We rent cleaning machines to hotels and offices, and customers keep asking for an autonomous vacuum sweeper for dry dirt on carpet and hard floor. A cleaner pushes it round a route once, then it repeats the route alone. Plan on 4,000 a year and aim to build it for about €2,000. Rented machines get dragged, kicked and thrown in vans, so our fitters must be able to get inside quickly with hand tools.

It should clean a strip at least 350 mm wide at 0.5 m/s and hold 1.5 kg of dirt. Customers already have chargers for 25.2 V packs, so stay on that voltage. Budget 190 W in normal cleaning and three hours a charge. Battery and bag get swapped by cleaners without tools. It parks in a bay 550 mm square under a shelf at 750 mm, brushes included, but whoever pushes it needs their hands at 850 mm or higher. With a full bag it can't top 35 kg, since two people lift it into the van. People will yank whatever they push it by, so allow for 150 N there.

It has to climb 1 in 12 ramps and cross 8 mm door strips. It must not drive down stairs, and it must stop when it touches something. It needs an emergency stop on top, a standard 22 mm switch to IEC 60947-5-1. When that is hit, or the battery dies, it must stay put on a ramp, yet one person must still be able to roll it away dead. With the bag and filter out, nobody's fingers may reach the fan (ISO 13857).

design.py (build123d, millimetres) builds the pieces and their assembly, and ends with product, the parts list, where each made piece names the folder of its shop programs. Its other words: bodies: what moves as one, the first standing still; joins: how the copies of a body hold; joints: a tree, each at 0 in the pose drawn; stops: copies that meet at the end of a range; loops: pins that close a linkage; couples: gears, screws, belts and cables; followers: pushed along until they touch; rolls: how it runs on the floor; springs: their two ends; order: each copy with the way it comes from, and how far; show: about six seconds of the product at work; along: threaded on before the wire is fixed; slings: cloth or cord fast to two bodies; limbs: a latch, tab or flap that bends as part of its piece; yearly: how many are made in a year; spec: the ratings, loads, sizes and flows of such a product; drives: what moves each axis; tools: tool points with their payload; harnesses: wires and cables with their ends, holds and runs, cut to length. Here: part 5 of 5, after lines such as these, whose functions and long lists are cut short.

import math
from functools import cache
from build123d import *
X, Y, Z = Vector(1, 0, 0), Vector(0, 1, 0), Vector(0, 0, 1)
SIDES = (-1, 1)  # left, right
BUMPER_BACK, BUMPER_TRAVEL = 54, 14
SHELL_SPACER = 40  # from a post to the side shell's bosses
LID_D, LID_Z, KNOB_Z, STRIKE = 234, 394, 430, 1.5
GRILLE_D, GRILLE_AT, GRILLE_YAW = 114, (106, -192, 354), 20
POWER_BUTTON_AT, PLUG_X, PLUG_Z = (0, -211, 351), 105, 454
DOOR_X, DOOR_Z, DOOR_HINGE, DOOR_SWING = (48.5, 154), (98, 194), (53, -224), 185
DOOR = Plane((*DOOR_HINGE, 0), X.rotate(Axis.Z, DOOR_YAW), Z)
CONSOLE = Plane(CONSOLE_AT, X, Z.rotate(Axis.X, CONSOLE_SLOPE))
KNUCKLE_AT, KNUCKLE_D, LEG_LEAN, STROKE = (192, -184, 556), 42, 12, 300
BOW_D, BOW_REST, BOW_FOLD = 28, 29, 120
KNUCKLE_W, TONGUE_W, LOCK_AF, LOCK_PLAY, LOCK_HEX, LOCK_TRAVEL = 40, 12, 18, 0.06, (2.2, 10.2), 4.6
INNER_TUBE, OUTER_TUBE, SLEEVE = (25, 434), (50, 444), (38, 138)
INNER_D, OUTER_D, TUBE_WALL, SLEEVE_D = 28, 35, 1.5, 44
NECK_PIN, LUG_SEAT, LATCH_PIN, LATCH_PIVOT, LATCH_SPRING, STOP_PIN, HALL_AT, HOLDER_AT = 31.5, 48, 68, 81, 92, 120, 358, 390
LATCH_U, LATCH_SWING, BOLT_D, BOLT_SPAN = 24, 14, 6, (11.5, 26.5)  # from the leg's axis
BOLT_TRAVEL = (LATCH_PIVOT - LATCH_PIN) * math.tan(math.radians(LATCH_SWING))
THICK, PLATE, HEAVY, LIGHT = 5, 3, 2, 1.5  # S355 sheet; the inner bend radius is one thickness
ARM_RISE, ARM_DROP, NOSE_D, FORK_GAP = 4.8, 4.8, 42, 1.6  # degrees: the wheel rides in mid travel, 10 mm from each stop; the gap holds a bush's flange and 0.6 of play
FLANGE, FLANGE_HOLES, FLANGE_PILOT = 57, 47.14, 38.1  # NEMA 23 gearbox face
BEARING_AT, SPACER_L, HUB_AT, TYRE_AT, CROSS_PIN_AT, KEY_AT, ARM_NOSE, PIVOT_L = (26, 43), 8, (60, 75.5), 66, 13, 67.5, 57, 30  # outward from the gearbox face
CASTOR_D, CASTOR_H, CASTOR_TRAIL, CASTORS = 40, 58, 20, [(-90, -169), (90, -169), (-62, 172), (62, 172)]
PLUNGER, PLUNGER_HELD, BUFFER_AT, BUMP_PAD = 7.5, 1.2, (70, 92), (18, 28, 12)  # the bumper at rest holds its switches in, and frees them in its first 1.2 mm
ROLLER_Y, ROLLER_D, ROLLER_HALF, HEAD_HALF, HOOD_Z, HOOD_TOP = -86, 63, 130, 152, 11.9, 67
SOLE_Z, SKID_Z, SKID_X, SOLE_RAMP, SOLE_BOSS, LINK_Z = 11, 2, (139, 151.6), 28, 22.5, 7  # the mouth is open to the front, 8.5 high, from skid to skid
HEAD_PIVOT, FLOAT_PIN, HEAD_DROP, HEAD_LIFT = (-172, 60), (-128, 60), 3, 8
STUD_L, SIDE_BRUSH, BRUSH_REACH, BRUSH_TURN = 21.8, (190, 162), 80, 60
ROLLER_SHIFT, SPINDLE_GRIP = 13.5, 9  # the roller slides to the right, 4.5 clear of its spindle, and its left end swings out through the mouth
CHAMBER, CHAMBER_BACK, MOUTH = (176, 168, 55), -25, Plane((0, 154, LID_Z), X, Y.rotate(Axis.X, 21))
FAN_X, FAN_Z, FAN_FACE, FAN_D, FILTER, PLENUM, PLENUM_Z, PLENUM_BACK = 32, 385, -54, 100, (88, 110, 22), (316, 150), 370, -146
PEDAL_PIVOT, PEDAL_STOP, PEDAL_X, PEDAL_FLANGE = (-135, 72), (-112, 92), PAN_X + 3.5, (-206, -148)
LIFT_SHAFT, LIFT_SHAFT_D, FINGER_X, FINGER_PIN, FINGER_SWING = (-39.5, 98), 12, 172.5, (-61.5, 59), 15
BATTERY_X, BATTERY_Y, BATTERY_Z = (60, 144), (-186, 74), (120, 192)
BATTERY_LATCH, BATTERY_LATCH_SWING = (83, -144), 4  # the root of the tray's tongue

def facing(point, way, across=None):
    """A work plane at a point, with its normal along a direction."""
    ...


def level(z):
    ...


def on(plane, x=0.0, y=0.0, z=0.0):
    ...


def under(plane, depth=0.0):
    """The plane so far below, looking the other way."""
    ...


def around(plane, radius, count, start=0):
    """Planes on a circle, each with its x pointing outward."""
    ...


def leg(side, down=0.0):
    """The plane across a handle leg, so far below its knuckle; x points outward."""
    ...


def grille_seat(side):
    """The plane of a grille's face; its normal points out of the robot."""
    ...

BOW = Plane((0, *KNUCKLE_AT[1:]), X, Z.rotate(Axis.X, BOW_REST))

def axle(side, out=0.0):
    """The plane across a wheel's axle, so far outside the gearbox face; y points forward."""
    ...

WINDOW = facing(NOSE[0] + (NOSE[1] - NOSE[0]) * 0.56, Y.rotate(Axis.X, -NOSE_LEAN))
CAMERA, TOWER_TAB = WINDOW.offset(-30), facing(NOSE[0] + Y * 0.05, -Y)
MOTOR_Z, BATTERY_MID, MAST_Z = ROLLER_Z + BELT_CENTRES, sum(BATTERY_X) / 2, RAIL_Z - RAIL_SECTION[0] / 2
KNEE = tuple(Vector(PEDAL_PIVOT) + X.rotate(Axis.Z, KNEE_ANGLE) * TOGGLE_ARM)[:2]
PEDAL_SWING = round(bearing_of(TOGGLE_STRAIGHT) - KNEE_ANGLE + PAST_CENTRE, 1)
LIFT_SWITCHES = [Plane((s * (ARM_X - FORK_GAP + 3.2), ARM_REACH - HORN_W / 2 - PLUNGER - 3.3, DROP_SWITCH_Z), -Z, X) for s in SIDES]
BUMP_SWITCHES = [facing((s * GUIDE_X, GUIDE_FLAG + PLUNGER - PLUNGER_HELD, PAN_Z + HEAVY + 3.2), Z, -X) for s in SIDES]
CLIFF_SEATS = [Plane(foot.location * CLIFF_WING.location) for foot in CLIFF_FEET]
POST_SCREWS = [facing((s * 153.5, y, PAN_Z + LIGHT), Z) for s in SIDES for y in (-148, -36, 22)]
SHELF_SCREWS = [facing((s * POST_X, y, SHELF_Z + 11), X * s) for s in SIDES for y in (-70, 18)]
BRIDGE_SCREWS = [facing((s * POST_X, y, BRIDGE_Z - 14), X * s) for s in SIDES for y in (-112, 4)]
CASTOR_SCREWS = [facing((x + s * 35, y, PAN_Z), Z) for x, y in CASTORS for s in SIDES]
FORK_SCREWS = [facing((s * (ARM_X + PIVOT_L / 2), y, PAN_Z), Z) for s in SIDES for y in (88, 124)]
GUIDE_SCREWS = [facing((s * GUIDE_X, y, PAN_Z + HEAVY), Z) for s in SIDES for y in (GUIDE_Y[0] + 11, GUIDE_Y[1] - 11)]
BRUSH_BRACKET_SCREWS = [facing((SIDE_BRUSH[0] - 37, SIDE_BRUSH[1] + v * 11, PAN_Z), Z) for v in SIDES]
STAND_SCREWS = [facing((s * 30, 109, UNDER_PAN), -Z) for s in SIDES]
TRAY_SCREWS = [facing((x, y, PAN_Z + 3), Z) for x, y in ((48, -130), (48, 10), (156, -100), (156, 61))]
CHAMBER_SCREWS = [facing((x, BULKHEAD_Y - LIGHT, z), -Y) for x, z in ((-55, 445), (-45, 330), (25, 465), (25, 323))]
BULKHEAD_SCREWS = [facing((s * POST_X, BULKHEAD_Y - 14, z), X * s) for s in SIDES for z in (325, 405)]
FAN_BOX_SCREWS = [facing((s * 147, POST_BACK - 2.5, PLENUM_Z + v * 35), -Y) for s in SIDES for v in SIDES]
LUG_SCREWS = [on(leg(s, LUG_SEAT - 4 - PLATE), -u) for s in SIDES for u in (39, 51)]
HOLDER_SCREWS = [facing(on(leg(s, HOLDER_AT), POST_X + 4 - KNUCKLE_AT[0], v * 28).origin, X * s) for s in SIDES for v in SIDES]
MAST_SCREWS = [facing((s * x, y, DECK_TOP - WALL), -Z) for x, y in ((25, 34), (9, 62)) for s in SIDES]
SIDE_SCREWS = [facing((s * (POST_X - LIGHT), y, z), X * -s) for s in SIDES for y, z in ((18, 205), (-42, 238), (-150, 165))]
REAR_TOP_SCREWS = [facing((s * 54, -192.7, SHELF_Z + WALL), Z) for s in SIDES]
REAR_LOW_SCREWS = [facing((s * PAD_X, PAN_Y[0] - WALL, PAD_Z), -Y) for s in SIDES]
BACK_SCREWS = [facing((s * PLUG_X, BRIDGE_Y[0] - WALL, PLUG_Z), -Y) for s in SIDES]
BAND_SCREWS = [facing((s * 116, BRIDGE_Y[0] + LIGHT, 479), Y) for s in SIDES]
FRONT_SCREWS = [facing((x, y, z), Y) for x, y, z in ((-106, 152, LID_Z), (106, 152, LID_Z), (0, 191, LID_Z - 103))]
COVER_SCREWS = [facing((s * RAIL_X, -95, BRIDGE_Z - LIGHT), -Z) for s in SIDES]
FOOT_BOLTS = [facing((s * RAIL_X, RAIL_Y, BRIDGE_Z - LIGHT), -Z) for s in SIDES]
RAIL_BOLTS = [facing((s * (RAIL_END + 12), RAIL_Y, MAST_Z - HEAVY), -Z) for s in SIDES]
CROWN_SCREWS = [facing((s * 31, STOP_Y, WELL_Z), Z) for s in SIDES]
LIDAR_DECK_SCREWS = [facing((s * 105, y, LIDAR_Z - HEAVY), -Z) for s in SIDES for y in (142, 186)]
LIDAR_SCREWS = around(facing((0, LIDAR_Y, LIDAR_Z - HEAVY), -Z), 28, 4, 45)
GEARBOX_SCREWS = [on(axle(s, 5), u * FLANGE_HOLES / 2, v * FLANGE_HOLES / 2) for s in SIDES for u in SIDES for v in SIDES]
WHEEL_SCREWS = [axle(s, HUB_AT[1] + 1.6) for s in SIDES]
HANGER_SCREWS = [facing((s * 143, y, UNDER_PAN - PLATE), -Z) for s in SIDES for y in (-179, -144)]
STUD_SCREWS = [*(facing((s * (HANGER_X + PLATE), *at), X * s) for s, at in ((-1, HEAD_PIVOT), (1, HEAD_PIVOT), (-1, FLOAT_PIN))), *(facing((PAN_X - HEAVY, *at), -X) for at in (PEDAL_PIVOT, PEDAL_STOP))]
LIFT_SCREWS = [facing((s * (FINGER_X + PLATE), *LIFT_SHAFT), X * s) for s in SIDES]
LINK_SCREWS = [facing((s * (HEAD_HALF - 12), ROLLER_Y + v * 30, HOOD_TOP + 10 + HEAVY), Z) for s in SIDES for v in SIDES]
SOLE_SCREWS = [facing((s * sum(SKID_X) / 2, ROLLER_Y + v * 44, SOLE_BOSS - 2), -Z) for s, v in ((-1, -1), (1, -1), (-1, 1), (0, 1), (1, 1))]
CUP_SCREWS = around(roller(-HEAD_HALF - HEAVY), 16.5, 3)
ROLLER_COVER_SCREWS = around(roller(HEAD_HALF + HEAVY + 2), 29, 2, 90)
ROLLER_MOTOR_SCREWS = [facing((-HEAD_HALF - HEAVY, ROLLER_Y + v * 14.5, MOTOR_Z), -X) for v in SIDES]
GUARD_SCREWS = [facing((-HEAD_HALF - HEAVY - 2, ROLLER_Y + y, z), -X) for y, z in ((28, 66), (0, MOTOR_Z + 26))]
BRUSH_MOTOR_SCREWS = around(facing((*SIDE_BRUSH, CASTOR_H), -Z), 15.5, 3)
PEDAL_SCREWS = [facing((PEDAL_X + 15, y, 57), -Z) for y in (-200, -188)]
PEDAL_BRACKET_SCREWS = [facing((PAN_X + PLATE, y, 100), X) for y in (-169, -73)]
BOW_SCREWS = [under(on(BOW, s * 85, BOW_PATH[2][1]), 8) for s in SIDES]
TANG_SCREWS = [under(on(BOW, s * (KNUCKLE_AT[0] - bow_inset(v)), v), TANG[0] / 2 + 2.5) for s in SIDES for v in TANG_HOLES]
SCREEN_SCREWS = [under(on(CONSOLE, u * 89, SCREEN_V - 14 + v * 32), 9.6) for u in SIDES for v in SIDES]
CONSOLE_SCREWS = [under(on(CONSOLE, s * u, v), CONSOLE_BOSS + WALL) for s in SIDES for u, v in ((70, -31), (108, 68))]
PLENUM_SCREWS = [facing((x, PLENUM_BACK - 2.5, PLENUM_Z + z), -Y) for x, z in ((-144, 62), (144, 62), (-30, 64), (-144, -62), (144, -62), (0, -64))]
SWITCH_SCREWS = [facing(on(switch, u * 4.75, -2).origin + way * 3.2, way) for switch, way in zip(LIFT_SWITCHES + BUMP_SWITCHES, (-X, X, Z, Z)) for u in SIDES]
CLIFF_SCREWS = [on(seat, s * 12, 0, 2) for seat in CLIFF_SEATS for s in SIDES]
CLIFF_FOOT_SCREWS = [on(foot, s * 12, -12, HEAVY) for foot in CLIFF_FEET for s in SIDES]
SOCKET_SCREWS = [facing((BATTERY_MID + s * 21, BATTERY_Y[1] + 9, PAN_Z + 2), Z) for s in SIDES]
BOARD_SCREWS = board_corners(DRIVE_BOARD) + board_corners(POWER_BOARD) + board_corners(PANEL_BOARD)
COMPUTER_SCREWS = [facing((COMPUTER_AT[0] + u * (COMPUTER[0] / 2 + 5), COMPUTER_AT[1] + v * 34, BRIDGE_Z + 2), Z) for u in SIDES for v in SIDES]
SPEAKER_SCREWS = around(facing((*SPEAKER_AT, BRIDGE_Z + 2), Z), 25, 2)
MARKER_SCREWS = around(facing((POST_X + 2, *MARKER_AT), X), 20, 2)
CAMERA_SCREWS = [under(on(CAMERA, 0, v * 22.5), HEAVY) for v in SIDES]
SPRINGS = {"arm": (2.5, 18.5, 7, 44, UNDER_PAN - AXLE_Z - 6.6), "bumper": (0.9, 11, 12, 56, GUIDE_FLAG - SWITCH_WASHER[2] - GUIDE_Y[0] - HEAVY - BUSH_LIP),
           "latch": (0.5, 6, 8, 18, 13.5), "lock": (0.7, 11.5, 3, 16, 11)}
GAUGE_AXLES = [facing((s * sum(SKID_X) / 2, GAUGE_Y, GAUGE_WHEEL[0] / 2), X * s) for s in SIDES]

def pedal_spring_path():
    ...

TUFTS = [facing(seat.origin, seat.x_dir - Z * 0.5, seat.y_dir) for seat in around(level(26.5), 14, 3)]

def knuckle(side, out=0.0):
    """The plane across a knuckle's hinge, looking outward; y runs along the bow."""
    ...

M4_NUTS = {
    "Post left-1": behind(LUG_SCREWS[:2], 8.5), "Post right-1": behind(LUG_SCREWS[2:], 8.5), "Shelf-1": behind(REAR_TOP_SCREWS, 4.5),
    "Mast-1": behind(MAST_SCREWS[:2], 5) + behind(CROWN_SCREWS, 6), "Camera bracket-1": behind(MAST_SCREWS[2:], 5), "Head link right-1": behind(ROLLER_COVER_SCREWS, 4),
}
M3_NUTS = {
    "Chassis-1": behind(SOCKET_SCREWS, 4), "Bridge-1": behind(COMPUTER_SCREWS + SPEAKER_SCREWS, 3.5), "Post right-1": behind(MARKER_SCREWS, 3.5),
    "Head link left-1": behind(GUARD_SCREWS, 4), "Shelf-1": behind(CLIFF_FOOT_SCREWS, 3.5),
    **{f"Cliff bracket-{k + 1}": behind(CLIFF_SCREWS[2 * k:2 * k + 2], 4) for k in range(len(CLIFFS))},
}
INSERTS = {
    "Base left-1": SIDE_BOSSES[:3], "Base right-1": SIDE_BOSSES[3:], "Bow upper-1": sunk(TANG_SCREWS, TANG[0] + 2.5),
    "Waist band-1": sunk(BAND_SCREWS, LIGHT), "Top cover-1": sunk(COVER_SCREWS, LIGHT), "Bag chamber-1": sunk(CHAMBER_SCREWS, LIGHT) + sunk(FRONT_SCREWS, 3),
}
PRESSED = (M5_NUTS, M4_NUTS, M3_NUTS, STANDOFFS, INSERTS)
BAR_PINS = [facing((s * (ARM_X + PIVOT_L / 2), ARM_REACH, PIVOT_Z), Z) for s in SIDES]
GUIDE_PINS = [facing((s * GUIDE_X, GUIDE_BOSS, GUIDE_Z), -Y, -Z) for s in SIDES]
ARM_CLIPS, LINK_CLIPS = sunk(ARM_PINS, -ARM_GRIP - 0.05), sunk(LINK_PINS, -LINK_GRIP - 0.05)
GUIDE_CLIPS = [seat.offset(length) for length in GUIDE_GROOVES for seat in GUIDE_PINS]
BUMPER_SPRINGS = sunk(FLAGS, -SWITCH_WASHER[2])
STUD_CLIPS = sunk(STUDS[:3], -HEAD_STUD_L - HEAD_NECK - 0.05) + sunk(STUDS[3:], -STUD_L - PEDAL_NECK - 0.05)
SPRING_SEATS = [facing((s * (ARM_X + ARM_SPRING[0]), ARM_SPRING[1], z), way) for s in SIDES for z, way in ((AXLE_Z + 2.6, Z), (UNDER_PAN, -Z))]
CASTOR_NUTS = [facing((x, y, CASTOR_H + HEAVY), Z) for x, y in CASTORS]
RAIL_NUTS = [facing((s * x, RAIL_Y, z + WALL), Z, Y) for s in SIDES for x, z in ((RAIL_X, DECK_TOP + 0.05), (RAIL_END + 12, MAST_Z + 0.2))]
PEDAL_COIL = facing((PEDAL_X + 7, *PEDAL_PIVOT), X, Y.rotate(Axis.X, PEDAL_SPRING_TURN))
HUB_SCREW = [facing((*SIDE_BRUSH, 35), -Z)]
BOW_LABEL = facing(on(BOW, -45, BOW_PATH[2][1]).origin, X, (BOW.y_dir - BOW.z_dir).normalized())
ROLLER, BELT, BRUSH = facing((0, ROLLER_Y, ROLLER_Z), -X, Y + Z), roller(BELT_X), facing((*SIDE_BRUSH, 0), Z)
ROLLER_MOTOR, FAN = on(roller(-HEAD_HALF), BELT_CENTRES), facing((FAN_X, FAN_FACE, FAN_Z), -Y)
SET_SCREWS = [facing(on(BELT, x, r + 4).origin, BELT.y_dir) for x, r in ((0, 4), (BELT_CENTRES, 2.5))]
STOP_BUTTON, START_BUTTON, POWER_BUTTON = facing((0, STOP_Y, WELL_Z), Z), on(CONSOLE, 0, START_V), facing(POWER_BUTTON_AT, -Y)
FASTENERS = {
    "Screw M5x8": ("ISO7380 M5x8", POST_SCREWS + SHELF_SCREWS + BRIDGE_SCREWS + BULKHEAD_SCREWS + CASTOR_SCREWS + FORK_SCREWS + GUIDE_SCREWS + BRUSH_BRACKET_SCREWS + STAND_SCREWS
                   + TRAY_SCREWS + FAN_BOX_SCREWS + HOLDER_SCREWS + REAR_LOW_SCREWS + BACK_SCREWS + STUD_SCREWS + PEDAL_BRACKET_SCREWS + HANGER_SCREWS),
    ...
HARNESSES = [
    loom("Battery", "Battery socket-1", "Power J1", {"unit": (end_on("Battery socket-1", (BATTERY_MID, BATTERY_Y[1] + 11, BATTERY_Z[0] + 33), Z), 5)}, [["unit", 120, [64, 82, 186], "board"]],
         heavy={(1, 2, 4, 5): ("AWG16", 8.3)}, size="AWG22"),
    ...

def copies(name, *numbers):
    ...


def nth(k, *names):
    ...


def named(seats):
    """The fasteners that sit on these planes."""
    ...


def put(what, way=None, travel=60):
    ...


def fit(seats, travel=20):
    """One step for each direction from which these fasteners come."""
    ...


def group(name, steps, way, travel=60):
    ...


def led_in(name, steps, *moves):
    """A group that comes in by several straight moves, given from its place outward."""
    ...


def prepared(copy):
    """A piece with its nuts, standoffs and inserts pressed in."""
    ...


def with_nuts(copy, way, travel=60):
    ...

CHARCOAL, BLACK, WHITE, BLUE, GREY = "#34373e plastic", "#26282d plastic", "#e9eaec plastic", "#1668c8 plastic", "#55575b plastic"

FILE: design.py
MADE = [
    ("PC-ABS", CHARCOAL, "Base left, Base right, Base rear, Battery door, Bumper, Top cover, Crown"),
    ("PC-ABS", BLACK, "Lidar deck, Tower"),
    ("PC-ABS", "#141517 plastic", "Console"),
    ("PC-ABS", WHITE, "Waist front, Waist back, Waist band, Bag lid"),
    ("ABS", WHITE, "Grille"),
    ("ABS", BLACK, "Bag chamber, Fan box, Exhaust duct, Battery tray, Belt guard, Tube plug"),
    ("PC", "#4f8dff plastic", "Light strip rear, Light strip left, Light strip right"),
    ("PC", "clear", "Camera window"),
    ("TPU", "#d8d9db plastic", "Screw plug"),
    ("TPU", GREY, "Hub cap"),
    ("PA6-GF30", CHARCOAL, "Rail half A, Rail half B, Bow upper, Bow lower, Sleeve, Leg holder, Hood, Sole, Bearing cup, Roller cover, Brush hub"),
    ("PA6-GF30", GREY, "Wheel hub"),
    ("PA6-GF30", BLUE, "Pedal, Leg latch, Lock button"),
    ("acetal (POM)", "white plastic", "Glide ring, Spring seat, Thread guard"),
    ("TPU", "#4a4b4e rubber", "Tyre"),
    ("TPU", BLUE, "Bow rest"),
    ("rubber EPDM", "#3c3e43 rubber", "Rear pad left, Rear pad right, Fan mount, Bump pad, Rear strip"),
    ("foam", "black foam", "Lid seal, Exhaust foam"),
    ("felt", "grey felt", "Felt seal"),
    ("structural steel S355", "black paint", "Chassis, Post left, Post right, Shelf, Bridge, Bulkhead"),
    ("structural steel S355", "zinc steel", "Mast, Camera bracket, Lidar stand, Castor bracket, Brush bracket, Guide bracket, Arm fork, Head link left, Head link right, Head hanger left, Head hanger right, Handle yoke"),
    ("structural steel S355", "zinc steel", "Cliff bracket, Pedal lever, Pedal hub, Pedal bracket, Lift link, Lift finger, Lift crank, Lift shaft"),
    ("aluminium A380", "aluminium", "Wheel arm left, Wheel arm right"),
    ("aluminium A380", "#34373e paint", "Bow tongue, Knuckle cheek left, Knuckle cheek right"),
    ("aluminium 6063-T6", "#303136 anodised", "Inner tube, Outer tube"),
    ("aluminium 6063-T6", "aluminium", "Roller core"),
    ("steel C45", "blackened steel", "Wheel shaft, Roller shaft, Roller spindle"),
    ("alloy steel 42CrMo4", "blackened steel", "Torsion bar"),
    ("free-cutting steel 11SMnPb30", "zinc steel", "Pivot stud, Pedal stud, Hub insert, Bearing spacer, Lock pin, Latch bolt"),
    ("cold-heading steel C10C", "zinc steel", "Arm pin, Guide pin, Link pin"),
    ("spring steel", "steel", "Arm spring, Bumper spring, Latch spring, Lock spring, Pedal spring"),
    ("FR4", "green", "Drive board, Power board, Panel board"),
]


def tapped(seats, d, depth, pitch=None, male=False):
    pitch = pitch or {2: 0.4, 3: 0.5, 4: 0.7, 5: 0.8, 6: 1, 8: 1.25}[d]
    return [{"male": male, "d": d, "pitch": pitch, "from": list(seat.origin), "to": list(seat.offset(-depth).origin)} for seat in seats]


def unit(what, grams, finish, threads=None, **words):
    return {"bought": what, "grams": grams, "finish": finish, **({"threads": threads} if threads else {}), **words}


WHEEL_MOTOR = "brushless motor 57 mm 24 V 60 W 3000 rpm with planetary gearbox 30:1, spring-applied brake 0.2 N m 24 V 5 W, Hall sensors and magnetic encoder"
ROLLER_MOTOR_NAME, BRUSH_MOTOR = "DC motor 775 24 V 50 W 3200 rpm", "geared DC motor 37 mm 24 V 8 W 30:1 150 rpm"
BLOWER, CASTOR, SWITCH = "brushless vacuum motor 100 mm 24 V 150 W with impeller and driver", "swivel castor 40 mm with M8 stem", "sealed subminiature microswitch with leads"
SEALED_BEARING, HOSE = "sealed ball bearing 6002-2RS, 15 x 32 x 9", "concertina hose of coated fabric on a wire helix, 36 bore, with rubber cuffs"
SEALED_608 = "sealed ball bearing 608-2RS, 8 x 22 x 7"
STOP_NAME, START_NAME, POWER_NAME = "emergency stop switch 22 mm, 2 NC, 24 V 3 A", "push button 22 mm, 1 NO", "push button 16 mm, latching, 1 NO, 36 V 3 A"
PIECES = {name: {"folder": name.lower().replace(" ", "_"), "material": material, "finish": finish} for material, finish, names in MADE for name in names.split(", ")}
PIECES |= {name: {"bought": what} for name, (what, _) in FASTENERS.items()}
PIECES |= {name: {"bought": what} for name, what in {"Lid magnet": "MAGNET 8x5", "Leg magnet": "MAGNET 6x3", "Hall nut": "ISO4035 M8"}.items()}
PIECES |= {name: unit(f"slotted spring pin ISO 8752 {d} x {length}", round(d * d * length / 250, 1), "blackened steel", material="spring steel") for name, d, length in (
    ("Door pin", 3, 10), ("Neck pin", 5, 28), ("Glide pin", 3, 30), ("Stop pin", 4, 6), ("Latch pivot", 2.5, 20), ("Latch pin", 2, 20), ("Cross pin", 4, 20), ("Core pin", 3, 36), ("Dog pin", 3, 14), ("Bar pin", 3, 18))}
PIECES |= {
    "Strike screw": unit(FASTENERS["Strike screw"][0], 1.3, "zinc steel", tapped([Plane.XY], 4, 8, male=True)),
    "Thumb screw": unit(FASTENERS["Thumb screw"][0], 8, "zinc steel", tapped([Plane.XY], 4, 8, male=True)),
    "Shoulder screw": unit(FASTENERS["Shoulder screw"][0], 8, "blackened steel", tapped([Plane.XY], 6, 10, male=True)),
    "Switch washer": unit("large washer ISO 7093 8.4 x 24 x 2", 6.2, "zinc steel"),
    "Guide bush": unit("slit clip bearing, 8 bore, for a 9.6 hole in 2 mm sheet", 0.2, "grey plastic", material="acetal (POM)", flexible=True),
    "Shell spacer": unit("hexagon spacer M4 x 40, 8 across flats, male and female", 16, "zinc steel", tapped([Plane.XY], 4, 6, male=True) + tapped([level(SHELL_SPACER)], 4, 10)),
    "Gauge wheel": unit("nozzle wheel 16 x 7, 3.3 bore", 1.9, "grey plastic", material="acetal (POM)"),
    "Gauge axle": unit("end-grooved pin 3 x 12", 0.7, "steel", material="stainless steel 304"),
    "Wheel motor": unit(WHEEL_MOTOR, 1490, "blackened steel", tapped(around(Plane.XY, FLANGE_HOLES / math.sqrt(2), 4, 45), 5, 10)),
    "Wheel motor output": unit(WHEEL_MOTOR, 35, "steel"),
    "Wheel bearing outer": unit(SEALED_BEARING, 19, "steel"),
    "Wheel bearing inner": unit(SEALED_BEARING, 11, "steel"),

    "Roller bearing outer": unit(SEALED_608, 8, "steel"),
    "Roller bearing inner": unit(SEALED_608, 4, "steel"),
    "Pivot bush": unit("flanged plain bush 8 x 10 x 4", 0.3, "grey plastic", material="acetal (POM)"),
    "Circlip": unit("circlip DIN 472 32 x 1.2", 2.3, "blackened steel", material="spring steel", flexible=True),
    "Friction ring": unit("felt wiper ring 28 x 33 x 3", 0.2, "grey felt", material="felt"),
    "Backup ring": unit("back-up ring 28.3 x 33 x 1", 0.3, "white plastic", material="acetal (POM)"),
    "Key": unit("parallel key DIN 6885 A 5 x 5 x 12", 2.2, "steel"),
    "Wheel washer": unit("large washer 6.4 x 24 x 1.6", 5, "zinc steel"),
    "Switch": unit(SWITCH, 3, "black plastic"),
    "Switch plunger": unit(SWITCH, 0.1, "red plastic"),
    "Castor stem": unit(CASTOR, 45, "zinc steel", tapped([level(CASTOR_H + 14)], 8, 14, male=True)),
    "Castor fork": unit(CASTOR, 70, "#55575b paint"),
    "Castor wheel": unit(CASTOR, 35, BLACK),
    "Lidar": unit("2D lidar, 270 degrees, 12 V 4 W, serial", 250, "black plastic", tapped(around(under(Plane.XY), 28, 4, 45), 3, 6)),
    "Cliff sensor": unit("infrared time-of-flight distance sensor 5 V, 50 to 1300 mm, pulse output", 5, "black plastic"),
    "Strip brush": unit("nylon strip brush with T back, 260 long", 14, "black plastic", material="PA6"),
    "Roller motor": unit(ROLLER_MOTOR_NAME, 350, "zinc steel", tapped(around(Plane.XY, 14.5, 2, 90), 4, 8)),
    "Roller motor shaft": unit(ROLLER_MOTOR_NAME, 6, "steel"),
    "Roller pulley": unit("timing pulley HTD 3M, 40 teeth, 8 bore, without flanges", 26, "aluminium", tapped([facing((0, 18.5, 0), Y)], 3, 14.5)),
    "Motor pulley": unit("timing pulley HTD 3M, 18 teeth, 5 bore, with two flanges", 7, "aluminium", tapped([facing((0, 8.2, 0), Y)], 3, 5.7)),
    "Belt": unit("timing belt HTD 240-3M-9", 6, "black rubber", material="rubber"),
    "Brush motor": unit(BRUSH_MOTOR, 180, "zinc steel", tapped(around(under(Plane.XY), 15.5, 3), 3, 6)),
    "Brush motor output": unit(BRUSH_MOTOR, 6, "steel", tapped([under(level(-22))], 3, 8)),
    "Tuft": unit("nylon bristle tuft on a 2.5 mm stem", 1, "black plastic", material="PA6"),
    "Suction hose": unit(HOSE, 54, "grey fabric", material="fabric"),
    "Hose cuff": unit(HOSE, 3, "black rubber", material="rubber"),
    "Hose clip": unit("band hose clip 37 to 41, band 7 x 0.6", 5, "steel", material="stainless steel 304", flexible=True),
    "Dust bag": unit("paper dust bag, 4 litres, with card collar", 45, "white paper", material="card"),
    "HEPA filter": unit("pleated HEPA filter with a soft rubber rim, for a pocket 88 x 110 x 22", 45, "white plastic", material="rubber"),
    "Blower": unit(BLOWER, 620, "aluminium"),
    "Impeller": unit(BLOWER, 110, "aluminium"),
    "Battery": unit("lithium-ion battery pack 25.2 V 24 Ah, 7S, with protection board and thermistor", 4000, BLACK),
    "Battery socket": unit("blade battery connector, 3 poles, 40 A", 30, "black plastic"),
    "Computer": unit("navigation computer 12 V 15 W with IMU, LTE modem and heat sink", 480, "aluminium"),
    "Speaker": unit("loudspeaker 40 mm 8 ohm 2 W", 25, "black plastic"),
    "Antenna": unit("self-adhesive LTE antenna", 2, "black plastic"),
    "Warning label": unit("self-adhesive warning label 90 x 20, a yank topples the machine", 0.4, "yellow plastic"),
    **{f"LED tape {place}": unit("self-adhesive side-emitting RGB COB LED tape 6 x 2, 320 long, 5 V 1 W", 5, "white plastic") for place in ("rear", "left", "right")},
    "Screen": unit("7 inch touch screen, USB-C, 5 V 3 W", 240, "#56687f plastic"),
    "Depth camera": unit("depth camera 90 x 25 x 25, USB, 5 V 2 W", 75, "#1c2a33 paint", tapped(around(under(Plane.XY), 22.5, 2, 90), 3, 5)),
    "Marker camera": unit("camera module, USB, 5 V 1 W", 35, "black plastic"),
    "Hall switch": unit("Hall switch M8, 5 V", 8, "brass", tapped([Plane.XY], 8, 14, male=True)),
    "Stop switch": unit(STOP_NAME, 35, "yellow plastic", tapped([Plane.XY], 22, 13, 1, True)),
    "Stop button": unit(STOP_NAME, 12, "#d8262c plastic"),
    "Start switch": unit(START_NAME, 28, "aluminium", tapped([Plane.XY], 22, 13, 1, True)),
    "Start button": unit(START_NAME, 4, BLUE),
    "Power switch": unit(POWER_NAME, 10, "black plastic", tapped([Plane.XY], 16, 13, 1, True)),
    "Power button": unit(POWER_NAME, 1, "#0f6b4c plastic"),
    "Panel nut M22": unit("panel nut M22 x 1", 4, "zinc steel", tapped([level(3)], 22, 3, 1)),
    "Panel nut M16": unit("panel nut M16 x 1", 3, "zinc steel", tapped([level(3)], 16, 3, 1)),
    "Fan grommet": unit("sealing grommet for a 26 hole and a 5 to 7 cable", 4, "black rubber", material="rubber"),
    "Grommet": unit("grommet for a 26 hole, 20 bore", 3, "black rubber", material="rubber"),
}

BODIES = {
    "frame": [],
    "bumper": ["Bumper-1", *copies("Guide pin", 1, 2), *copies("Switch washer", 1, 2), *named(GUIDE_CLIPS)],
    "head": [*nth(1, "Hood", "Sole", "Rear strip", "Head link left", "Head link right", "Roller motor", "Belt", "Belt guard", "Bearing cup", "Roller cover", "Hose cuff", "Hose clip"),
             *copies("Roller bearing outer", 1, 2, 3), *copies("Felt seal", 1, 2), *copies("Gauge axle", 1, 2),
             *named(SOLE_SCREWS + LINK_SCREWS + CUP_SCREWS + ROLLER_MOTOR_SCREWS + GUARD_SCREWS + ROLLER_COVER_SCREWS + M3_NUTS["Head link left-1"] + M4_NUTS["Head link right-1"])],
    "roller": [*nth(1, "Roller core", "Roller shaft", "Roller spindle", "Dog pin", "Roller pulley", "Set screw"), *copies("Strip brush", 1, 2, 3, 4),
               *copies("Core pin", 1, 2), *copies("Thread guard", 1, 2), *copies("Roller bearing inner", 1, 2, 3)],
    "roller rotor": ["Roller motor shaft-1", "Motor pulley-1", "Set screw-2"],
    "pedal": [*nth(1, "Pedal", "Pedal lever", "Pedal hub"), *named(PEDAL_SCREWS)],
    "lift link": ["Lift link-1", *copies("Link pin", 1, 2), *named(LINK_CLIPS)],
    "wheel lift": ["Lift shaft-1", *nth(1, "Lift finger", "Lift crank"), *named(LIFT_SCREWS)],
    "side brush": ["Brush motor output-1", "Brush hub-1", *copies("Tuft", 1, 2, 3), *named(HUB_SCREW)],
    "impeller": ["Impeller-1"],
    "legs": ["Leg magnet-1", *(copy for k in (1, 2) for copy in nth(k, "Inner tube", "Neck pin", "Glide ring", "Glide pin", "Knuckle cheek left", "Knuckle cheek right", "Lock spring"))],
    "bow": ["Bow upper-1", "Bow lower-1", "Warning label-1", *copies("Bow tongue", 1, 2), *named(BOW_SCREWS + TANG_SCREWS + INSERTS["Bow upper-1"])],
    "door": ["Battery door-1"],
    "battery": ["Battery-1"],
    "lid": ["Bag lid-1", *copies("Lid magnet", 1, 2, 3)],
    "stop button": ["Stop button-1"], "start button": ["Start button-1"], "power button": ["Power button-1"],
}


def joint(name, kind, on_body, moves, at, axis, span=None, start=0, **words):
    return {"name": name, "type": kind, "on": on_body, "moves": moves, "at": list(at), "axis": list(axis), **({"range": [start, span]} if span else {}), **words}


def stop(name, at, *between):
    return {"joint": name, "at": at, "between": between}


def spring(copy, kind, seat, first, second):
    return {"copy": copy, "from": [first, list(seat.origin)], "to": [second, list(seat.offset(SPRINGS[kind][4]).origin)]}


JOINTS = [
    joint("bumper", "slide", "frame", "bumper", GUIDE_PINS[1].origin, -Y, BUMPER_TRAVEL),
    joint("pedal", "hinge", "frame", "pedal", (PEDAL_X, *PEDAL_PIVOT), X, PEDAL_SWING),
    joint("lift link", "hinge", "pedal", "lift link", (PEDAL_X, *KNEE), X),
    joint("wheel lift", "hinge", "frame", "wheel lift", (0, *LIFT_SHAFT), X),
    joint("head float", "hinge", "frame", "head", (0, *HEAD_PIVOT), X, HEAD_LIFT, -HEAD_DROP),
    joint("roller", "hinge", "head", "roller", ROLLER.origin, -X),
    joint("roller motor", "hinge", "head", "roller rotor", ROLLER_MOTOR.origin, -X),
    joint("side brush", "hinge", "frame", "side brush", (*SIDE_BRUSH, CASTOR_H), Z),
    joint("fan", "hinge", "frame", "impeller", FAN.offset(40).origin, Y),
    # Going up, the pull of one hand cams both latches open, and they lock at the top. Going down, both are pressed and the handle is meant to sink by itself
    joint("handle", "slide", "frame", "legs", leg(1, SLEEVE[0]).origin, leg(1).z_dir, STROKE, after={"left latch": LATCH_SWING, "right latch": LATCH_SWING}, holds_by="hand"),
    joint("bow", "hinge", "legs", "bow", BOW.origin, X, BOW_FOLD, after={"left lock": LOCK_TRAVEL, "right lock": LOCK_TRAVEL}, holds_by=["Lock pin-2", "Knuckle cheek right-2"]),
    joint("door", "hinge", "frame", "door", (*DOOR_HINGE, sum(DOOR_Z) / 2), -Z, DOOR_SWING, after={"door catch": 9}, holds_by="hand"),
    joint("battery", "slide", "frame", "battery", (BATTERY_MID, 0, BATTERY_Z[0]), -Y, 300, comes_out=True, after={"door catch": 9, "door": DOOR_SWING, "battery latch": BATTERY_LATCH_SWING}),
    joint("lid", "slide", "frame", "lid", MOUTH.origin, Y, 140, loose=True, holds_by=["Lid magnet-1", named(FRONT_SCREWS)[0]]),
    joint("stop button", "slide", "frame", "stop button", STOP_BUTTON.origin, -Z, 4),
    joint("start button", "slide", "frame", "start button", START_BUTTON.origin, -CONSOLE.z_dir, 2),
    joint("power button", "slide", "frame", "power button", POWER_BUTTON_AT, Y, 1.5),
]
STOPS = [
    stop("bumper", 0, named(GUIDE_CLIPS)[2], "Guide bush-1"), stop("bumper", BUMPER_TRAVEL, "Bumper-1", "Bump pad-3"),
    stop("head float", -HEAD_DROP, "Head link left-1", "Pivot stud-3"), stop("head float", HEAD_LIFT, "Head link left-1", "Pivot stud-3"),
    stop("pedal", 0, "Pedal lever-1", "Pedal stud-2"), stop("pedal", PEDAL_SWING, "Pedal lever-1", "Pedal stud-2"),
    stop("handle", 0, "Inner tube-2", "Tube plug-2"), stop("handle", STROKE, "Glide ring-2", "Stop pin-2"),
]
SPRUNG = [spring(f"Bumper spring-{k}", "bumper", seat, "bumper", "frame") for k, seat in enumerate(BUMPER_SPRINGS, 1)]
SPRING_TIPS = sorted(list(PEDAL_COIL.from_local_coords(pedal_spring_path() @ end)) for end in (0, 1))
SPRUNG += [{"copy": "Pedal spring-1", "from": ["frame", SPRING_TIPS[0]], "to": ["pedal", SPRING_TIPS[1]]}]
FOLLOWERS = []
LOOPS = [{"between": ["lift link", "wheel lift"], "at": [FINGER_X + PLATE, *FINGER_PIN], "axis": list(X)}]
# Wheel: 0.19 N m x 30 x 0.8 = 4.6 N m at 2.7 A, and 8 at the 4.7 A to which the controller holds the measured phase current; its brake holds 0.2 x 30 = 6. Roller: 0.15 N m x 40 / 18.
DRIVES = [
    {"joint": "roller motor", "by": ["Roller motor-1", "Roller motor shaft-1"], "rated": 0.15, "peak": 0.22, "speed": 19200},
    {"joint": "side brush", "by": ["Brush motor-1", "Brush motor output-1"], "rated": 0.35, "peak": 0.8, "speed": 900},
    {"joint": "fan", "by": ["Blower-1", "Impeller-1"], "rated": 0.06, "peak": 0.1, "speed": 120000},
]
JOINS = [[copy, host, "press"] for table in PRESSED for host, seats in table.items() for copy in named(seats)]
JOINS += [[copy, host, how] for how, host, some in (
    ("glue", "Top cover-1", nth(1, "Light strip rear", "Light strip left", "Light strip right", "LED tape rear", "LED tape left", "LED tape right", "Antenna")),
    ("glue", "Tower-1", ["Camera window-1"]), ("glue", "Bow lower-1", ["Warning label-1"]), ("glue", "Crown-1", copies("Bow rest", 1, 2)), ("glue", "Bag chamber-1", ["Lid seal-1"]),
    ("press", "Base rear-1", nth(1, "Rear pad left", "Rear pad right")), ("glue", "Bag lid-1", copies("Lid magnet", 1, 2, 3)), ("glue", "Inner tube-2", ["Leg magnet-1"]),
    ("glue", "Chassis-1", copies("Bump pad", 1, 2, 3, 4)),
    ("press", "Base rear-1", copies("Door pin", 1, 2)), ("press", "Waist back-1", copies("Screw plug", 1, 2)), ("snap", "Waist back-1", copies("Grille", 1, 2)),
    ("snap", "Guide bracket-1", copies("Guide bush", 1, 2)), ("snap", "Guide bracket-2", copies("Guide bush", 3, 4)),
    ("press", "Bumper-1", copies("Guide pin", 1, 2)), ("press", "Roller shaft-1", copies("Core pin", 1, 2)), ("glue", "Brush hub-1", copies("Tuft", 1, 2, 3)),
    ("press", "Roller spindle-1", ["Dog pin-1", *copies("Roller bearing inner", 1, 3)]), ("press", "Bearing cup-1", copies("Roller bearing outer", 1, 3)), ("press", "Roller cover-1", ["Roller bearing outer-2"]),
    ("glue", "Bearing cup-1", ["Felt seal-1"]), ("glue", "Roller cover-1", ["Felt seal-2"]), ("glue", "Hood-1", ["Rear strip-1"]), ("press", "Sole-1", copies("Gauge axle", 1, 2)),
    ("weld", "Pedal lever-1", ["Pedal hub-1"]), ("weld", "Lift shaft-1", nth(1, "Lift finger", "Lift crank")),
    ("press", "Bag chamber-1", ["Hose cuff-2", "Dust bag-1", "HEPA filter-1"]), ("press", "Hood-1", ["Hose cuff-1"]), ("glue", "Suction hose-1", copies("Hose cuff", 1, 2)),
) for copy in some]

for k, (x, y) in enumerate(CASTORS, 1):
    BODIES |= {f"castor fork {k}": [f"Castor fork-{k}"], f"castor wheel {k}": [f"Castor wheel-{k}"]}
    JOINTS += [joint(f"castor swivel {k}", "hinge", "frame", f"castor fork {k}", (x, y, CASTOR_H - 8), Z),
               joint(f"castor wheel {k}", "hinge", f"castor fork {k}", f"castor wheel {k}", (x, y - CASTOR_TRAIL, CASTOR_D / 2), -X)]

for k, s, side in ((1, -1, "left"), (2, 1, "right")):
    pair, casting = (2 * k - 1, 2 * k), f"Wheel arm {side}-1"
    arm, wheel, latch, bolt, lock, gauge = (f"{side} {word}" for word in ("arm", "wheel", "latch", "bolt", "lock", "gauge wheel"))
    BODIES |= {
        arm: [casting, *nth(k, "Wheel motor", "Circlip", "Bar pin"), *copies("Wheel bearing outer", *pair), f"Spring seat-{pair[0]}", *named(GEARBOX_SCREWS[4 * k - 4:4 * k])],
        wheel: [*nth(k, "Wheel motor output", "Wheel shaft", "Cross pin", "Key", "Hub insert", "Wheel hub", "Tyre", "Wheel washer", "Hub cap"), *copies("Wheel bearing inner", *pair), *copies("Bearing spacer", *pair), named(WHEEL_SCREWS)[k - 1]],
        latch: nth(k, "Leg latch"), bolt: nth(k, "Latch bolt", "Latch pin"), lock: nth(k, "Lock pin", "Lock button"), gauge: nth(k, "Gauge wheel"),
    }
    JOINTS += [joint(arm, "hinge", "frame", arm, BAR_PINS[k - 1].origin, X, ARM_DROP, -ARM_RISE), joint(wheel, "hinge", arm, wheel, axle(s, BEARING_AT[1]).origin, -X),
               joint(latch, "hinge", "frame", latch, on(leg(s, LATCH_PIVOT), LATCH_U).origin, leg(s).y_dir, LATCH_SWING), joint(lock, "slide", "bow", lock, leg(s).origin, X * -s, LOCK_TRAVEL),
               joint(bolt, "slide", "frame", bolt, on(leg(s, LATCH_PIN), OUTER_D / 2).origin, X * s, BOLT_TRAVEL), joint(gauge, "hinge", "head", gauge, GAUGE_AXLES[k - 1].origin, -X)]
    FOLLOWERS += [{"joint": arm, "between": [casting, "Lift finger-1" if s < 0 else "Lift crank-1"], "pushed": True}]
    LOOPS += [{"between": [latch, bolt], "type": "slot", "at": list(on(leg(s, LATCH_PIN), LATCH_U).origin), "axis": list(leg(s).y_dir), "along": list(leg(s).z_dir)}]
    STOPS += [stop(arm, -ARM_RISE, casting, f"Bump pad-{k}"), stop(arm, ARM_DROP, casting, f"Arm pin-{k}"),
              stop(lock, 0, *nth(k, "Lock pin", f"Knuckle cheek {side}")), stop(lock, LOCK_TRAVEL, *nth(k, "Lock pin", "Bow tongue"))]
    SPRUNG += [spring(f"Arm spring-{k}", "arm", SPRING_SEATS[2 * k - 2].offset(2), arm, "frame"), spring(f"Lock spring-{k}", "lock", knuckle(s, 13), "legs", lock),
               spring(f"Latch spring-{k}", "latch", facing(on(leg(s, LATCH_SPRING), OUTER_D / 2).origin, X * s), "frame", latch)]
    DRIVES += [{"joint": wheel, "by": nth(k, "Wheel motor", "Wheel motor output"), "rated": 4.6, "peak": 8, "speed": 600, "brake": True}]
    for name, number, seat, pusher, held in ((f"{side} lift switch", k, LIFT_SWITCHES[k - 1], casting, 0), (f"{side} bump switch", k + 2, BUMP_SWITCHES[k - 1], f"Switch washer-{k}", PLUNGER_HELD)):
        BODIES[name] = [f"Switch plunger-{number}"]
        JOINTS += [joint(name, "slide", "frame", name, seat.origin, -seat.y_dir, 2 - held, -held)]
        FOLLOWERS += [{"joint": name, "between": [*BODIES[name], pusher], "toward": -1}]
    JOINS += [[*nth(k, first, second), how] for first, second, how in (
        ("Wheel hub", "Hub insert", "overmould"), ("Tyre", "Wheel hub", "overmould"), ("Hub cap", "Wheel hub", "press"), ("Cross pin", "Wheel shaft", "press"), ("Rail half A", "Rail half B", "weld"),
        ("Lock button", "Lock pin", "glue"), ("Neck pin", "Inner tube", "press"), ("Glide pin", "Inner tube", "press"), ("Tube plug", "Outer tube", "glue"), ("Stop pin", "Outer tube", "press"),
        ("Outer tube", "Sleeve", "glue"), ("Latch pin", "Latch bolt", "press"), ("Latch pivot", "Sleeve", "press"), ("Exhaust foam", "Grille", "glue"),
        ("Hose clip", "Hose cuff", "clamp"))]
    JOINS += [[copy, casting, "press"] for copy in (f"Bar pin-{k}", *copies("Wheel bearing outer", *pair), f"Spring seat-{pair[0]}")]
    JOINS += [[copy, f"Arm fork-{k}", "press"] for copy in copies("Pivot bush", *pair)]

BODIES["left arm"] += ["Torsion bar-1"]
SPRUNG += [{"copy": "Torsion bar-1", "from": ["left arm", list(BAR_PINS[0].origin)], "to": ["right arm", list(BAR_PINS[1].origin)]}]


def drive_unit(k, s, side):
    first, second, out = 2 * k - 1, 2 * k, X * s
    motor = [put(nth(k, "Wheel motor", "Wheel motor output")), put(f"Wheel shaft-{k}", out), put(f"Cross pin-{k}", Y)]
    arm = [put(f"Wheel arm {side}-1"), put(f"Spring seat-{first}", Z),
           put(nth(first, "Wheel bearing outer", "Wheel bearing inner"), out), put(f"Bearing spacer-{first}", out), put(nth(second, "Wheel bearing outer", "Wheel bearing inner"), out),
           put(f"Circlip-{k}", out), *group(f"gearmotor {k}", motor, -out, 100), *fit(GEARBOX_SCREWS[4 * k - 4:4 * k]), put(f"Bearing spacer-{second}", out), put(f"Key-{k}", Y, 20)]
    fork = [*prepared(f"Arm fork-{k}"), put(f"Pivot bush-{first}", X, 10), put(f"Pivot bush-{second}", -X, 10), put(nth(k, "Switch", "Switch plunger"), -Y), *fit(SWITCH_SCREWS[first - 1:second], 12),
            put(f"Arm pin-{k}", -out), put(named(ARM_CLIPS)[k - 1], Z)]
    return [put(f"Spring seat-{second}", -Z), *group(f"arm fork {k}", fork, -Z, 80), *fit(FORK_SCREWS[first - 1:second]), *group(f"drive unit {k}", [*arm, put(f"Arm spring-{k}", Z)], -Z, 90)]


def road_wheel(k, s):
    moulded = [put(f"Hub insert-{k}"), put(f"Wheel hub-{k}", X * s), put(f"Tyre-{k}", X * s)]  # hub and tyre are moulded on, not pushed on
    return [*group(f"wheel {k}", moulded, X * s), put(f"Wheel washer-{k}", X * s), *fit(WHEEL_SCREWS[k - 1:k]), put(f"Hub cap-{k}", X * s)]


def side_wall(k, s, side):
    """A post with its leg holder and its side shell, screwed together on the bench."""
    switch = [put("Hall switch-1", X), put("Hall nut-1", -X)] if s > 0 else []
    steps = [*prepared(f"Post {side}-1"), put(f"Leg holder-{k}", X * s), *fit(HOLDER_SCREWS[2 * k - 2:2 * k]), *switch,
             *group(f"{side} shell", [*prepared(f"Base {side}-1"), put(copies("Shell spacer", 3 * k - 2, 3 * k - 1, 3 * k), X * -s)], X * s, 100), *fit(SIDE_SCREWS[3 * k - 3:3 * k])]
    return group(f"{side} wall", steps, Z, 200)


def cliff_unit(k):
    steps = [*prepared(f"Cliff bracket-{k}"), put(f"Cliff sensor-{k}", CLIFF_SEATS[k - 1].z_dir), *fit(CLIFF_SCREWS[2 * k - 2:2 * k])]
    return group(f"cliff sensor {k}", steps, Z)


def castor_unit(k):
    steps = [*prepared(f"Castor bracket-{k}"), put(nth(k, "Castor stem", "Castor fork", "Castor wheel"), -Z), *fit(CASTOR_NUTS[k - 1:k])]
    return group(f"castor {k}", steps, -Z)


def roller_bearing(k, housing, *bearings):
    steps = [put(housing), *(put(nth(n, "Roller bearing outer", "Roller bearing inner"), -X) for n in bearings), put(f"Felt seal-{k}", X * -SIDES[k - 1])]
    return group(f"roller bearing {k}", steps, X, 26)


def handle_leg(k, s):
    up, out = leg(s).z_dir, X * s
    inner = [put(f"Inner tube-{k}"), put(f"Glide ring-{k}", -up), put(f"Glide pin-{k}", out), *([put("Leg magnet-1", -out)] if s > 0 else [])]
    steps = [put(f"Sleeve-{k}"), put(f"Friction ring-{k}", -up, 100), put(f"Backup ring-{k}", -up, 100),
             put(f"Outer tube-{k}", -up, 120), put(f"Stop pin-{k}", -out), *group(f"inner leg {k}", inner, -up, 450), put(f"Tube plug-{k}", -up), put(f"Latch spring-{k}", out),
             put(f"Latch bolt-{k}", out), put(f"Leg latch-{k}", out), put(nth(k, "Latch pivot", "Latch pin"), leg(s).y_dir)]
    return group(f"leg {k}", steps, up, 450)


def rail(k, s):
    # the halves are welded by ultrasound in a nest, which melts the tongue into the step
    return group(f"rail {k}", [put(f"Rail half A-{k}"), put(named(RAIL_NUTS[2 * k - 2:2 * k]), Y * -s), put(f"Rail half B-{k}", Y * -s)], Z)


def grille(k, s):
    out = grille_seat(s).z_dir
    return group(f"grille {k}", [put(f"Grille-{k}"), put(f"Exhaust foam-{k}", -out)], out)


def switch_in_panel(word, seat, panel_nut):
    return [put(nth(1, f"{word} switch", f"{word} button"), seat.z_dir), put(panel_nut, -seat.z_dir)]


ROLLER_STEPS = [put("Roller core-1"), put(copies("Strip brush", 1, 2, 3, 4), X, 300), put("Roller shaft-1", -X, 330),
                put(copies("Core pin", 1, 2), (ROLLER.x_dir + ROLLER.y_dir).normalized()), put("Thread guard-2", X)]
DRIVEN_END_STEPS = [*prepared("Head link left-1"), *roller_bearing(1, "Bearing cup-1", 3, 1), *fit(CUP_SCREWS), put("Roller spindle-1", -X), put("Thread guard-1", X),
                    put("Dog pin-1", (ROLLER.x_dir + ROLLER.y_dir).normalized(), 30), put(nth(1, "Roller motor", "Roller motor shaft"), X), *fit(ROLLER_MOTOR_SCREWS)]
SOLE_STEPS = [put("Sole-1"), put(copies("Gauge wheel", 1, 2), Z), put("Gauge axle-1", -X), put("Gauge axle-2", X)]
HEAD_STEPS = [put("Hood-1"), put("Rear strip-1", -Z) | {"path": [[0, 2, 0], [0, 0, -40]]}, *group("driven end", DRIVEN_END_STEPS, -X, 100), *with_nuts("Head link right-1", X), *fit(LINK_SCREWS),
              *led_in("roller", ROLLER_STEPS, X * ROLLER_SHIFT, Z * -80), *roller_bearing(2, "Roller cover-1", 2), *fit(ROLLER_COVER_SCREWS), *group("sole", SOLE_STEPS, -Z), *fit(SOLE_SCREWS),
              put(nth(1, "Roller pulley", "Motor pulley"), -X), *fit(SET_SCREWS),
              {"put": ["Belt-1"], "in_place": "wound"},  # with the motor slack in its slots, the belt is hooked over the small pulley and slid sideways onto the large one
              put("Belt guard-1", -X), *fit(GUARD_SCREWS),
              *group("left hanger", [put("Head hanger left-1"), put(copies("Pivot stud", 1, 3), X), *fit(STUD_SCREWS[:3:2])], -X),
              *group("right hanger", [put("Head hanger right-1"), put("Pivot stud-2", -X), *fit(STUD_SCREWS[1:2])], X), put(named(STUD_CLIPS[:3]), Z, 8)]
BRUSH_STEPS = [*prepared("Brush bracket-1"), put(nth(1, "Brush motor", "Brush motor output"), Z), *fit(BRUSH_MOTOR_SCREWS),
               *group("side brush", [put("Brush hub-1"), *(put(f"Tuft-{k}", seat.z_dir.rotate(Axis.Z, BRUSH_TURN)) for k, seat in enumerate(TUFTS, 1))], -Z), *fit(HUB_SCREW)]
FAN_STEPS = [put("Fan box-1"), put("Fan grommet-1", Y), put("Fan mount-2", Y), put(nth(1, "Blower", "Impeller"), Y, 100), put("Fan mount-1", Y)]
SHELF_STEPS = [*prepared("Shelf-1"), put(copies("Grommet", 3, 4, 5), Z, 20), *(step for k in (1, 2, 3, 4) for step in cliff_unit(k)), *fit(CLIFF_FOOT_SCREWS)]
BRIDGE_STEPS = [*prepared("Bridge-1"), *with_nuts("Waist band-1", -Y, 160), *fit(BAND_SCREWS)]
FRAME_STEPS = [*led_in("shelf", SHELF_STEPS, Z * 8, Y * 420), *fit(SHELF_SCREWS),
               *group("bag chamber", [*prepared("Bag chamber-1"), put("Lid seal-1", Y), *with_nuts("Bulkhead-1", -Y), *fit(CHAMBER_SCREWS)], Z, 250), *fit(BULKHEAD_SCREWS),
               {"put": ["Suction hose-1", *copies("Hose cuff", 1, 2)], "in_place": "threaded"}, {"put": copies("Hose clip", 1, 2), "in_place": "opened"},  # back and top are still open
               put("Grommet-7", X), put("Marker camera-1", X), *fit(MARKER_SCREWS),
               *group("bridge", BRIDGE_STEPS, -Y, 270), *fit(BRIDGE_SCREWS), put("Grommet-6", Z, 20),
               *group("fan", FAN_STEPS, -Y, 200), *fit(FAN_BOX_SCREWS), put("Exhaust duct-1", -Y), *fit(PLENUM_SCREWS),
               put(nth(1, "Computer", "Speaker", "Panel board"), Z), *fit(COMPUTER_SCREWS + SPEAKER_SCREWS + BOARD_SCREWS[8:])]
TOP_STEPS = [*prepared("Top cover-1"), put(nth(1, "LED tape rear", "LED tape left", "LED tape right"), -Z), put(nth(1, "Light strip rear", "Light strip left", "Light strip right", "Antenna"), -Z),
             *group("tower", [put("Tower-1"), put("Camera window-1", WINDOW.z_dir)], Z, 130),
             *group("camera", [*prepared("Camera bracket-1"), put("Depth camera-1", CAMERA.z_dir), *fit(CAMERA_SCREWS)], Z, 130),
             *group("carrying arch", [*prepared("Mast-1"), *rail(1, -1), *rail(2, 1), *fit(RAIL_BOLTS)], Z, 130), *fit(MAST_SCREWS),
             *group("console", [put("Console-1"), put("Screen-1", -CONSOLE.z_dir), *fit(SCREEN_SCREWS), *switch_in_panel("Start", START_BUTTON, "Panel nut M22-2")], CONSOLE.z_dir), *fit(CONSOLE_SCREWS)]
BOW_STEPS = [*prepared("Bow upper-1"), put(copies("Bow tongue", 1, 2), -BOW.z_dir), put("Bow lower-1", -BOW.z_dir), *fit(BOW_SCREWS + TANG_SCREWS, 30), put("Warning label-1", BOW_LABEL.x_dir, 30), put("Lock pin-1", -X), put("Lock pin-2", X),
             put(copies("Knuckle cheek left", 1, 2), -X), put(copies("Knuckle cheek right", 1, 2), X),
             *(put(f"{name}-{k}", X * s) for name in ("Lock spring", "Lock button") for k, s in ((1, -1), (2, 1)))]
ORDER = [
    *prepared("Chassis-1"), put(copies("Grommet", 1, 2), Z), put(copies("Bump pad", 1, 2), -Z), put(copies("Bump pad", 3, 4), Y),
    put(copies("Pedal stud", 1, 2), X), *fit(STUD_SCREWS[3:]),
    *drive_unit(1, -1, "left"), *drive_unit(2, 1, "right"), put("Torsion bar-1", -X, 370), put(copies("Bar pin", 1, 2), -Z),
    *group("wheel lift", [put("Lift shaft-1"), put("Lift finger-1", -X), put("Lift crank-1", X)], -Z, 80), *fit(LIFT_SCREWS),
    put("Lift link-1", X), *group("pedal lever", [put("Pedal lever-1"), put("Pedal hub-1", X)], X), put(copies("Link pin", 1, 2), X), put(named(LINK_CLIPS), -Z),
    put("Pedal spring-1", X), put("Pedal bracket-1", X), *fit(PEDAL_BRACKET_SCREWS), put(named(STUD_CLIPS[3:]), Z),
    *road_wheel(1, -1), *road_wheel(2, 1), *(step for k in (1, 2, 3, 4) for step in castor_unit(k)), *fit(CASTOR_SCREWS),
    *group("brush head", HEAD_STEPS, -Z, 150), *fit(HANGER_SCREWS),
    *group("side brush drive", BRUSH_STEPS, -Z, 130), *fit(BRUSH_BRACKET_SCREWS),
    put(copies("Guide bracket", 1, 2), Z), put(nth(3, "Switch", "Switch plunger"), Z), put(nth(4, "Switch", "Switch plunger"), Z), *fit(GUIDE_SCREWS + SWITCH_SCREWS[4:]),
    put(copies("Guide bush", 1, 2, 3, 4), Y, 15), put(copies("Switch washer", 1, 2), Z), put(copies("Bumper spring", 1, 2), Z),
    *group("bumper", [put("Bumper-1"), put(copies("Guide pin", 1, 2), -Y)], Y, 200), put(named(GUIDE_CLIPS), Z, 120),

    put(nth(1, "Battery tray", "Drive board", "Power board"), Z), put("Battery socket-1", Z), *fit(TRAY_SCREWS + SOCKET_SCREWS + BOARD_SCREWS[:8]),
    *side_wall(1, -1, "left"), *side_wall(2, 1, "right"), *fit(POST_SCREWS),
    *group("lidar", [*prepared("Lidar stand-1"), put("Lidar-1", Z), *fit(LIDAR_SCREWS), put("Lidar deck-1", Z, 80), *fit(LIDAR_DECK_SCREWS)], Z, 150), *fit(STAND_SCREWS),
    *FRAME_STEPS,
    *handle_leg(1, -1), *handle_leg(2, 1), put("Handle yoke-1", leg(1).z_dir), *fit(LUG_SCREWS),
    *group("top", TOP_STEPS, Z, 100), *fit(COVER_SCREWS), *fit(FOOT_BOLTS, 45),
    *group("crown", [put("Crown-1"), put(copies("Bow rest", 1, 2), Z), *switch_in_panel("Stop", STOP_BUTTON, "Panel nut M22-1")], Z, 80), *fit(CROWN_SCREWS),
    put("Waist front-1", Y, 380), *fit(FRONT_SCREWS), *group("bow", BOW_STEPS, leg(1).z_dir, 120), put("Neck pin-1", -X), put("Neck pin-2", X),
    # the back is shut last, and opens first for service: blower and hose behind the waist's panel, fuses and boards behind the base's
    put("Base rear-1", -Y, 160), *fit(REAR_TOP_SCREWS + REAR_LOW_SCREWS),
    put(nth(1, "Rear pad left", "Rear pad right"), -Y), put("Pedal-1", -Y), *fit(PEDAL_SCREWS),
    *group("waist back", [put("Waist back-1"), *switch_in_panel("Power", POWER_BUTTON, "Panel nut M16-1")], -Y, 160), *fit(BACK_SCREWS), put(copies("Screw plug", 1, 2), -Y),
    *grille(1, -1), *grille(2, 1),
    put("HEPA filter-1", Y, 300), put("Dust bag-1", Y, 300), *group("lid", [put("Bag lid-1"), put(copies("Lid magnet", 1, 2, 3), -Y)], Y, 140),
    put("Battery-1", -Y, 320), put("Battery door-1", -DOOR.y_dir), put("Door pin-1", -Z, 30), put("Door pin-2", Z, 30),
]

product = {
    "name": "Autonomous vacuum sweeper",
    "yearly": 4000,
    "pieces": PIECES,
    "bodies": BODIES,
    "joins": JOINS,
    "joints": JOINTS,
    "stops": STOPS,
    "springs": SPRUNG,
    "followers": FOLLOWERS,
    "loops": LOOPS,
    "limbs": [{"name": "door catch", "of": "Battery door-1", "box": [[DOOR_X[1] - 7.5, -213, 138.5], [DOOR_X[1] + 3, -191, 153.5]], "at": [DOOR_X[1] - 6, -190, 146], "axis": [0, 0, -1], "range": [0, 9]},
              {"name": "battery latch", "of": "Battery tray-1", "box": [[BATTERY_LATCH[0] - 12, BATTERY_Y[0] - 15, BATTERY_Z[0] - 3], [BATTERY_LATCH[0] + 12, BATTERY_LATCH[1] - 2, BATTERY_Z[0] + 3]],
               "at": [*BATTERY_LATCH, BATTERY_Z[0] - 1.25], "axis": [1, 0, 0], "range": [0, BATTERY_LATCH_SWING]}],
    "couples": [{"follows": "roller", "drive": "roller motor", "between": ["Roller pulley-1", "Motor pulley-1"], "belt": "Belt-1"}],
    "slings": [["Suction hose-1", "frame", "head"]],
    "rolls": {"along": [0, 1, 0], "wheels": [["left wheel", "Tyre-1"], ["right wheel", "Tyre-2"], *([f"castor wheel {k}", f"Castor wheel-{k}"] for k in (1, 2, 3, 4)),
                                             ["left gauge wheel", "Gauge wheel-1"], ["right gauge wheel", "Gauge wheel-2"]]},
    "drives": DRIVES,
    "tools": [{"on": "Dust bag-1", "at": [0, 60, LID_Z], "payload_kg": 1.5}],
    "harnesses": HARNESSES,
    "order": ORDER,
    "show": [
        {"move": {"roll": 500, "roller motor": 3200, "side brush": 1080, "fan": 3600}, "seconds": 2, "steady": True},
        {"move": {"left latch": LATCH_SWING, "right latch": LATCH_SWING, "left lock": LOCK_TRAVEL, "right lock": LOCK_TRAVEL}, "seconds": 0.3},
        {"move": {"handle": STROKE, "bow": BOW_FOLD}, "seconds": 1.4},
        {"move": {"left latch": 0, "right latch": 0, "left lock": 0, "right lock": 0}, "seconds": 0.3},
        {"move": {"roll": 1000, "roller motor": 6400, "side brush": 2160, "fan": 7200}, "seconds": 2, "steady": True},
        {"move": {"pedal": PEDAL_SWING}, "seconds": 0.7},
    ],
    "spec": {"size": [455, 474, 653], "grams": 30000, "volts": 25.2, "watts": 190, "run_hours": 3,
             "flows": [{"of": "air", "in": [0, ROLLER_Y + 16, SOLE_Z + 2], "out": [0, 60, LID_Z], "bore": 12},
                       {"of": "air", "in": [FAN_X, CHAMBER_BACK + 4.5, LID_Z], "out": [GRILLE_AT[0], PLENUM_BACK - 15, GRILLE_AT[2]]}]},
}
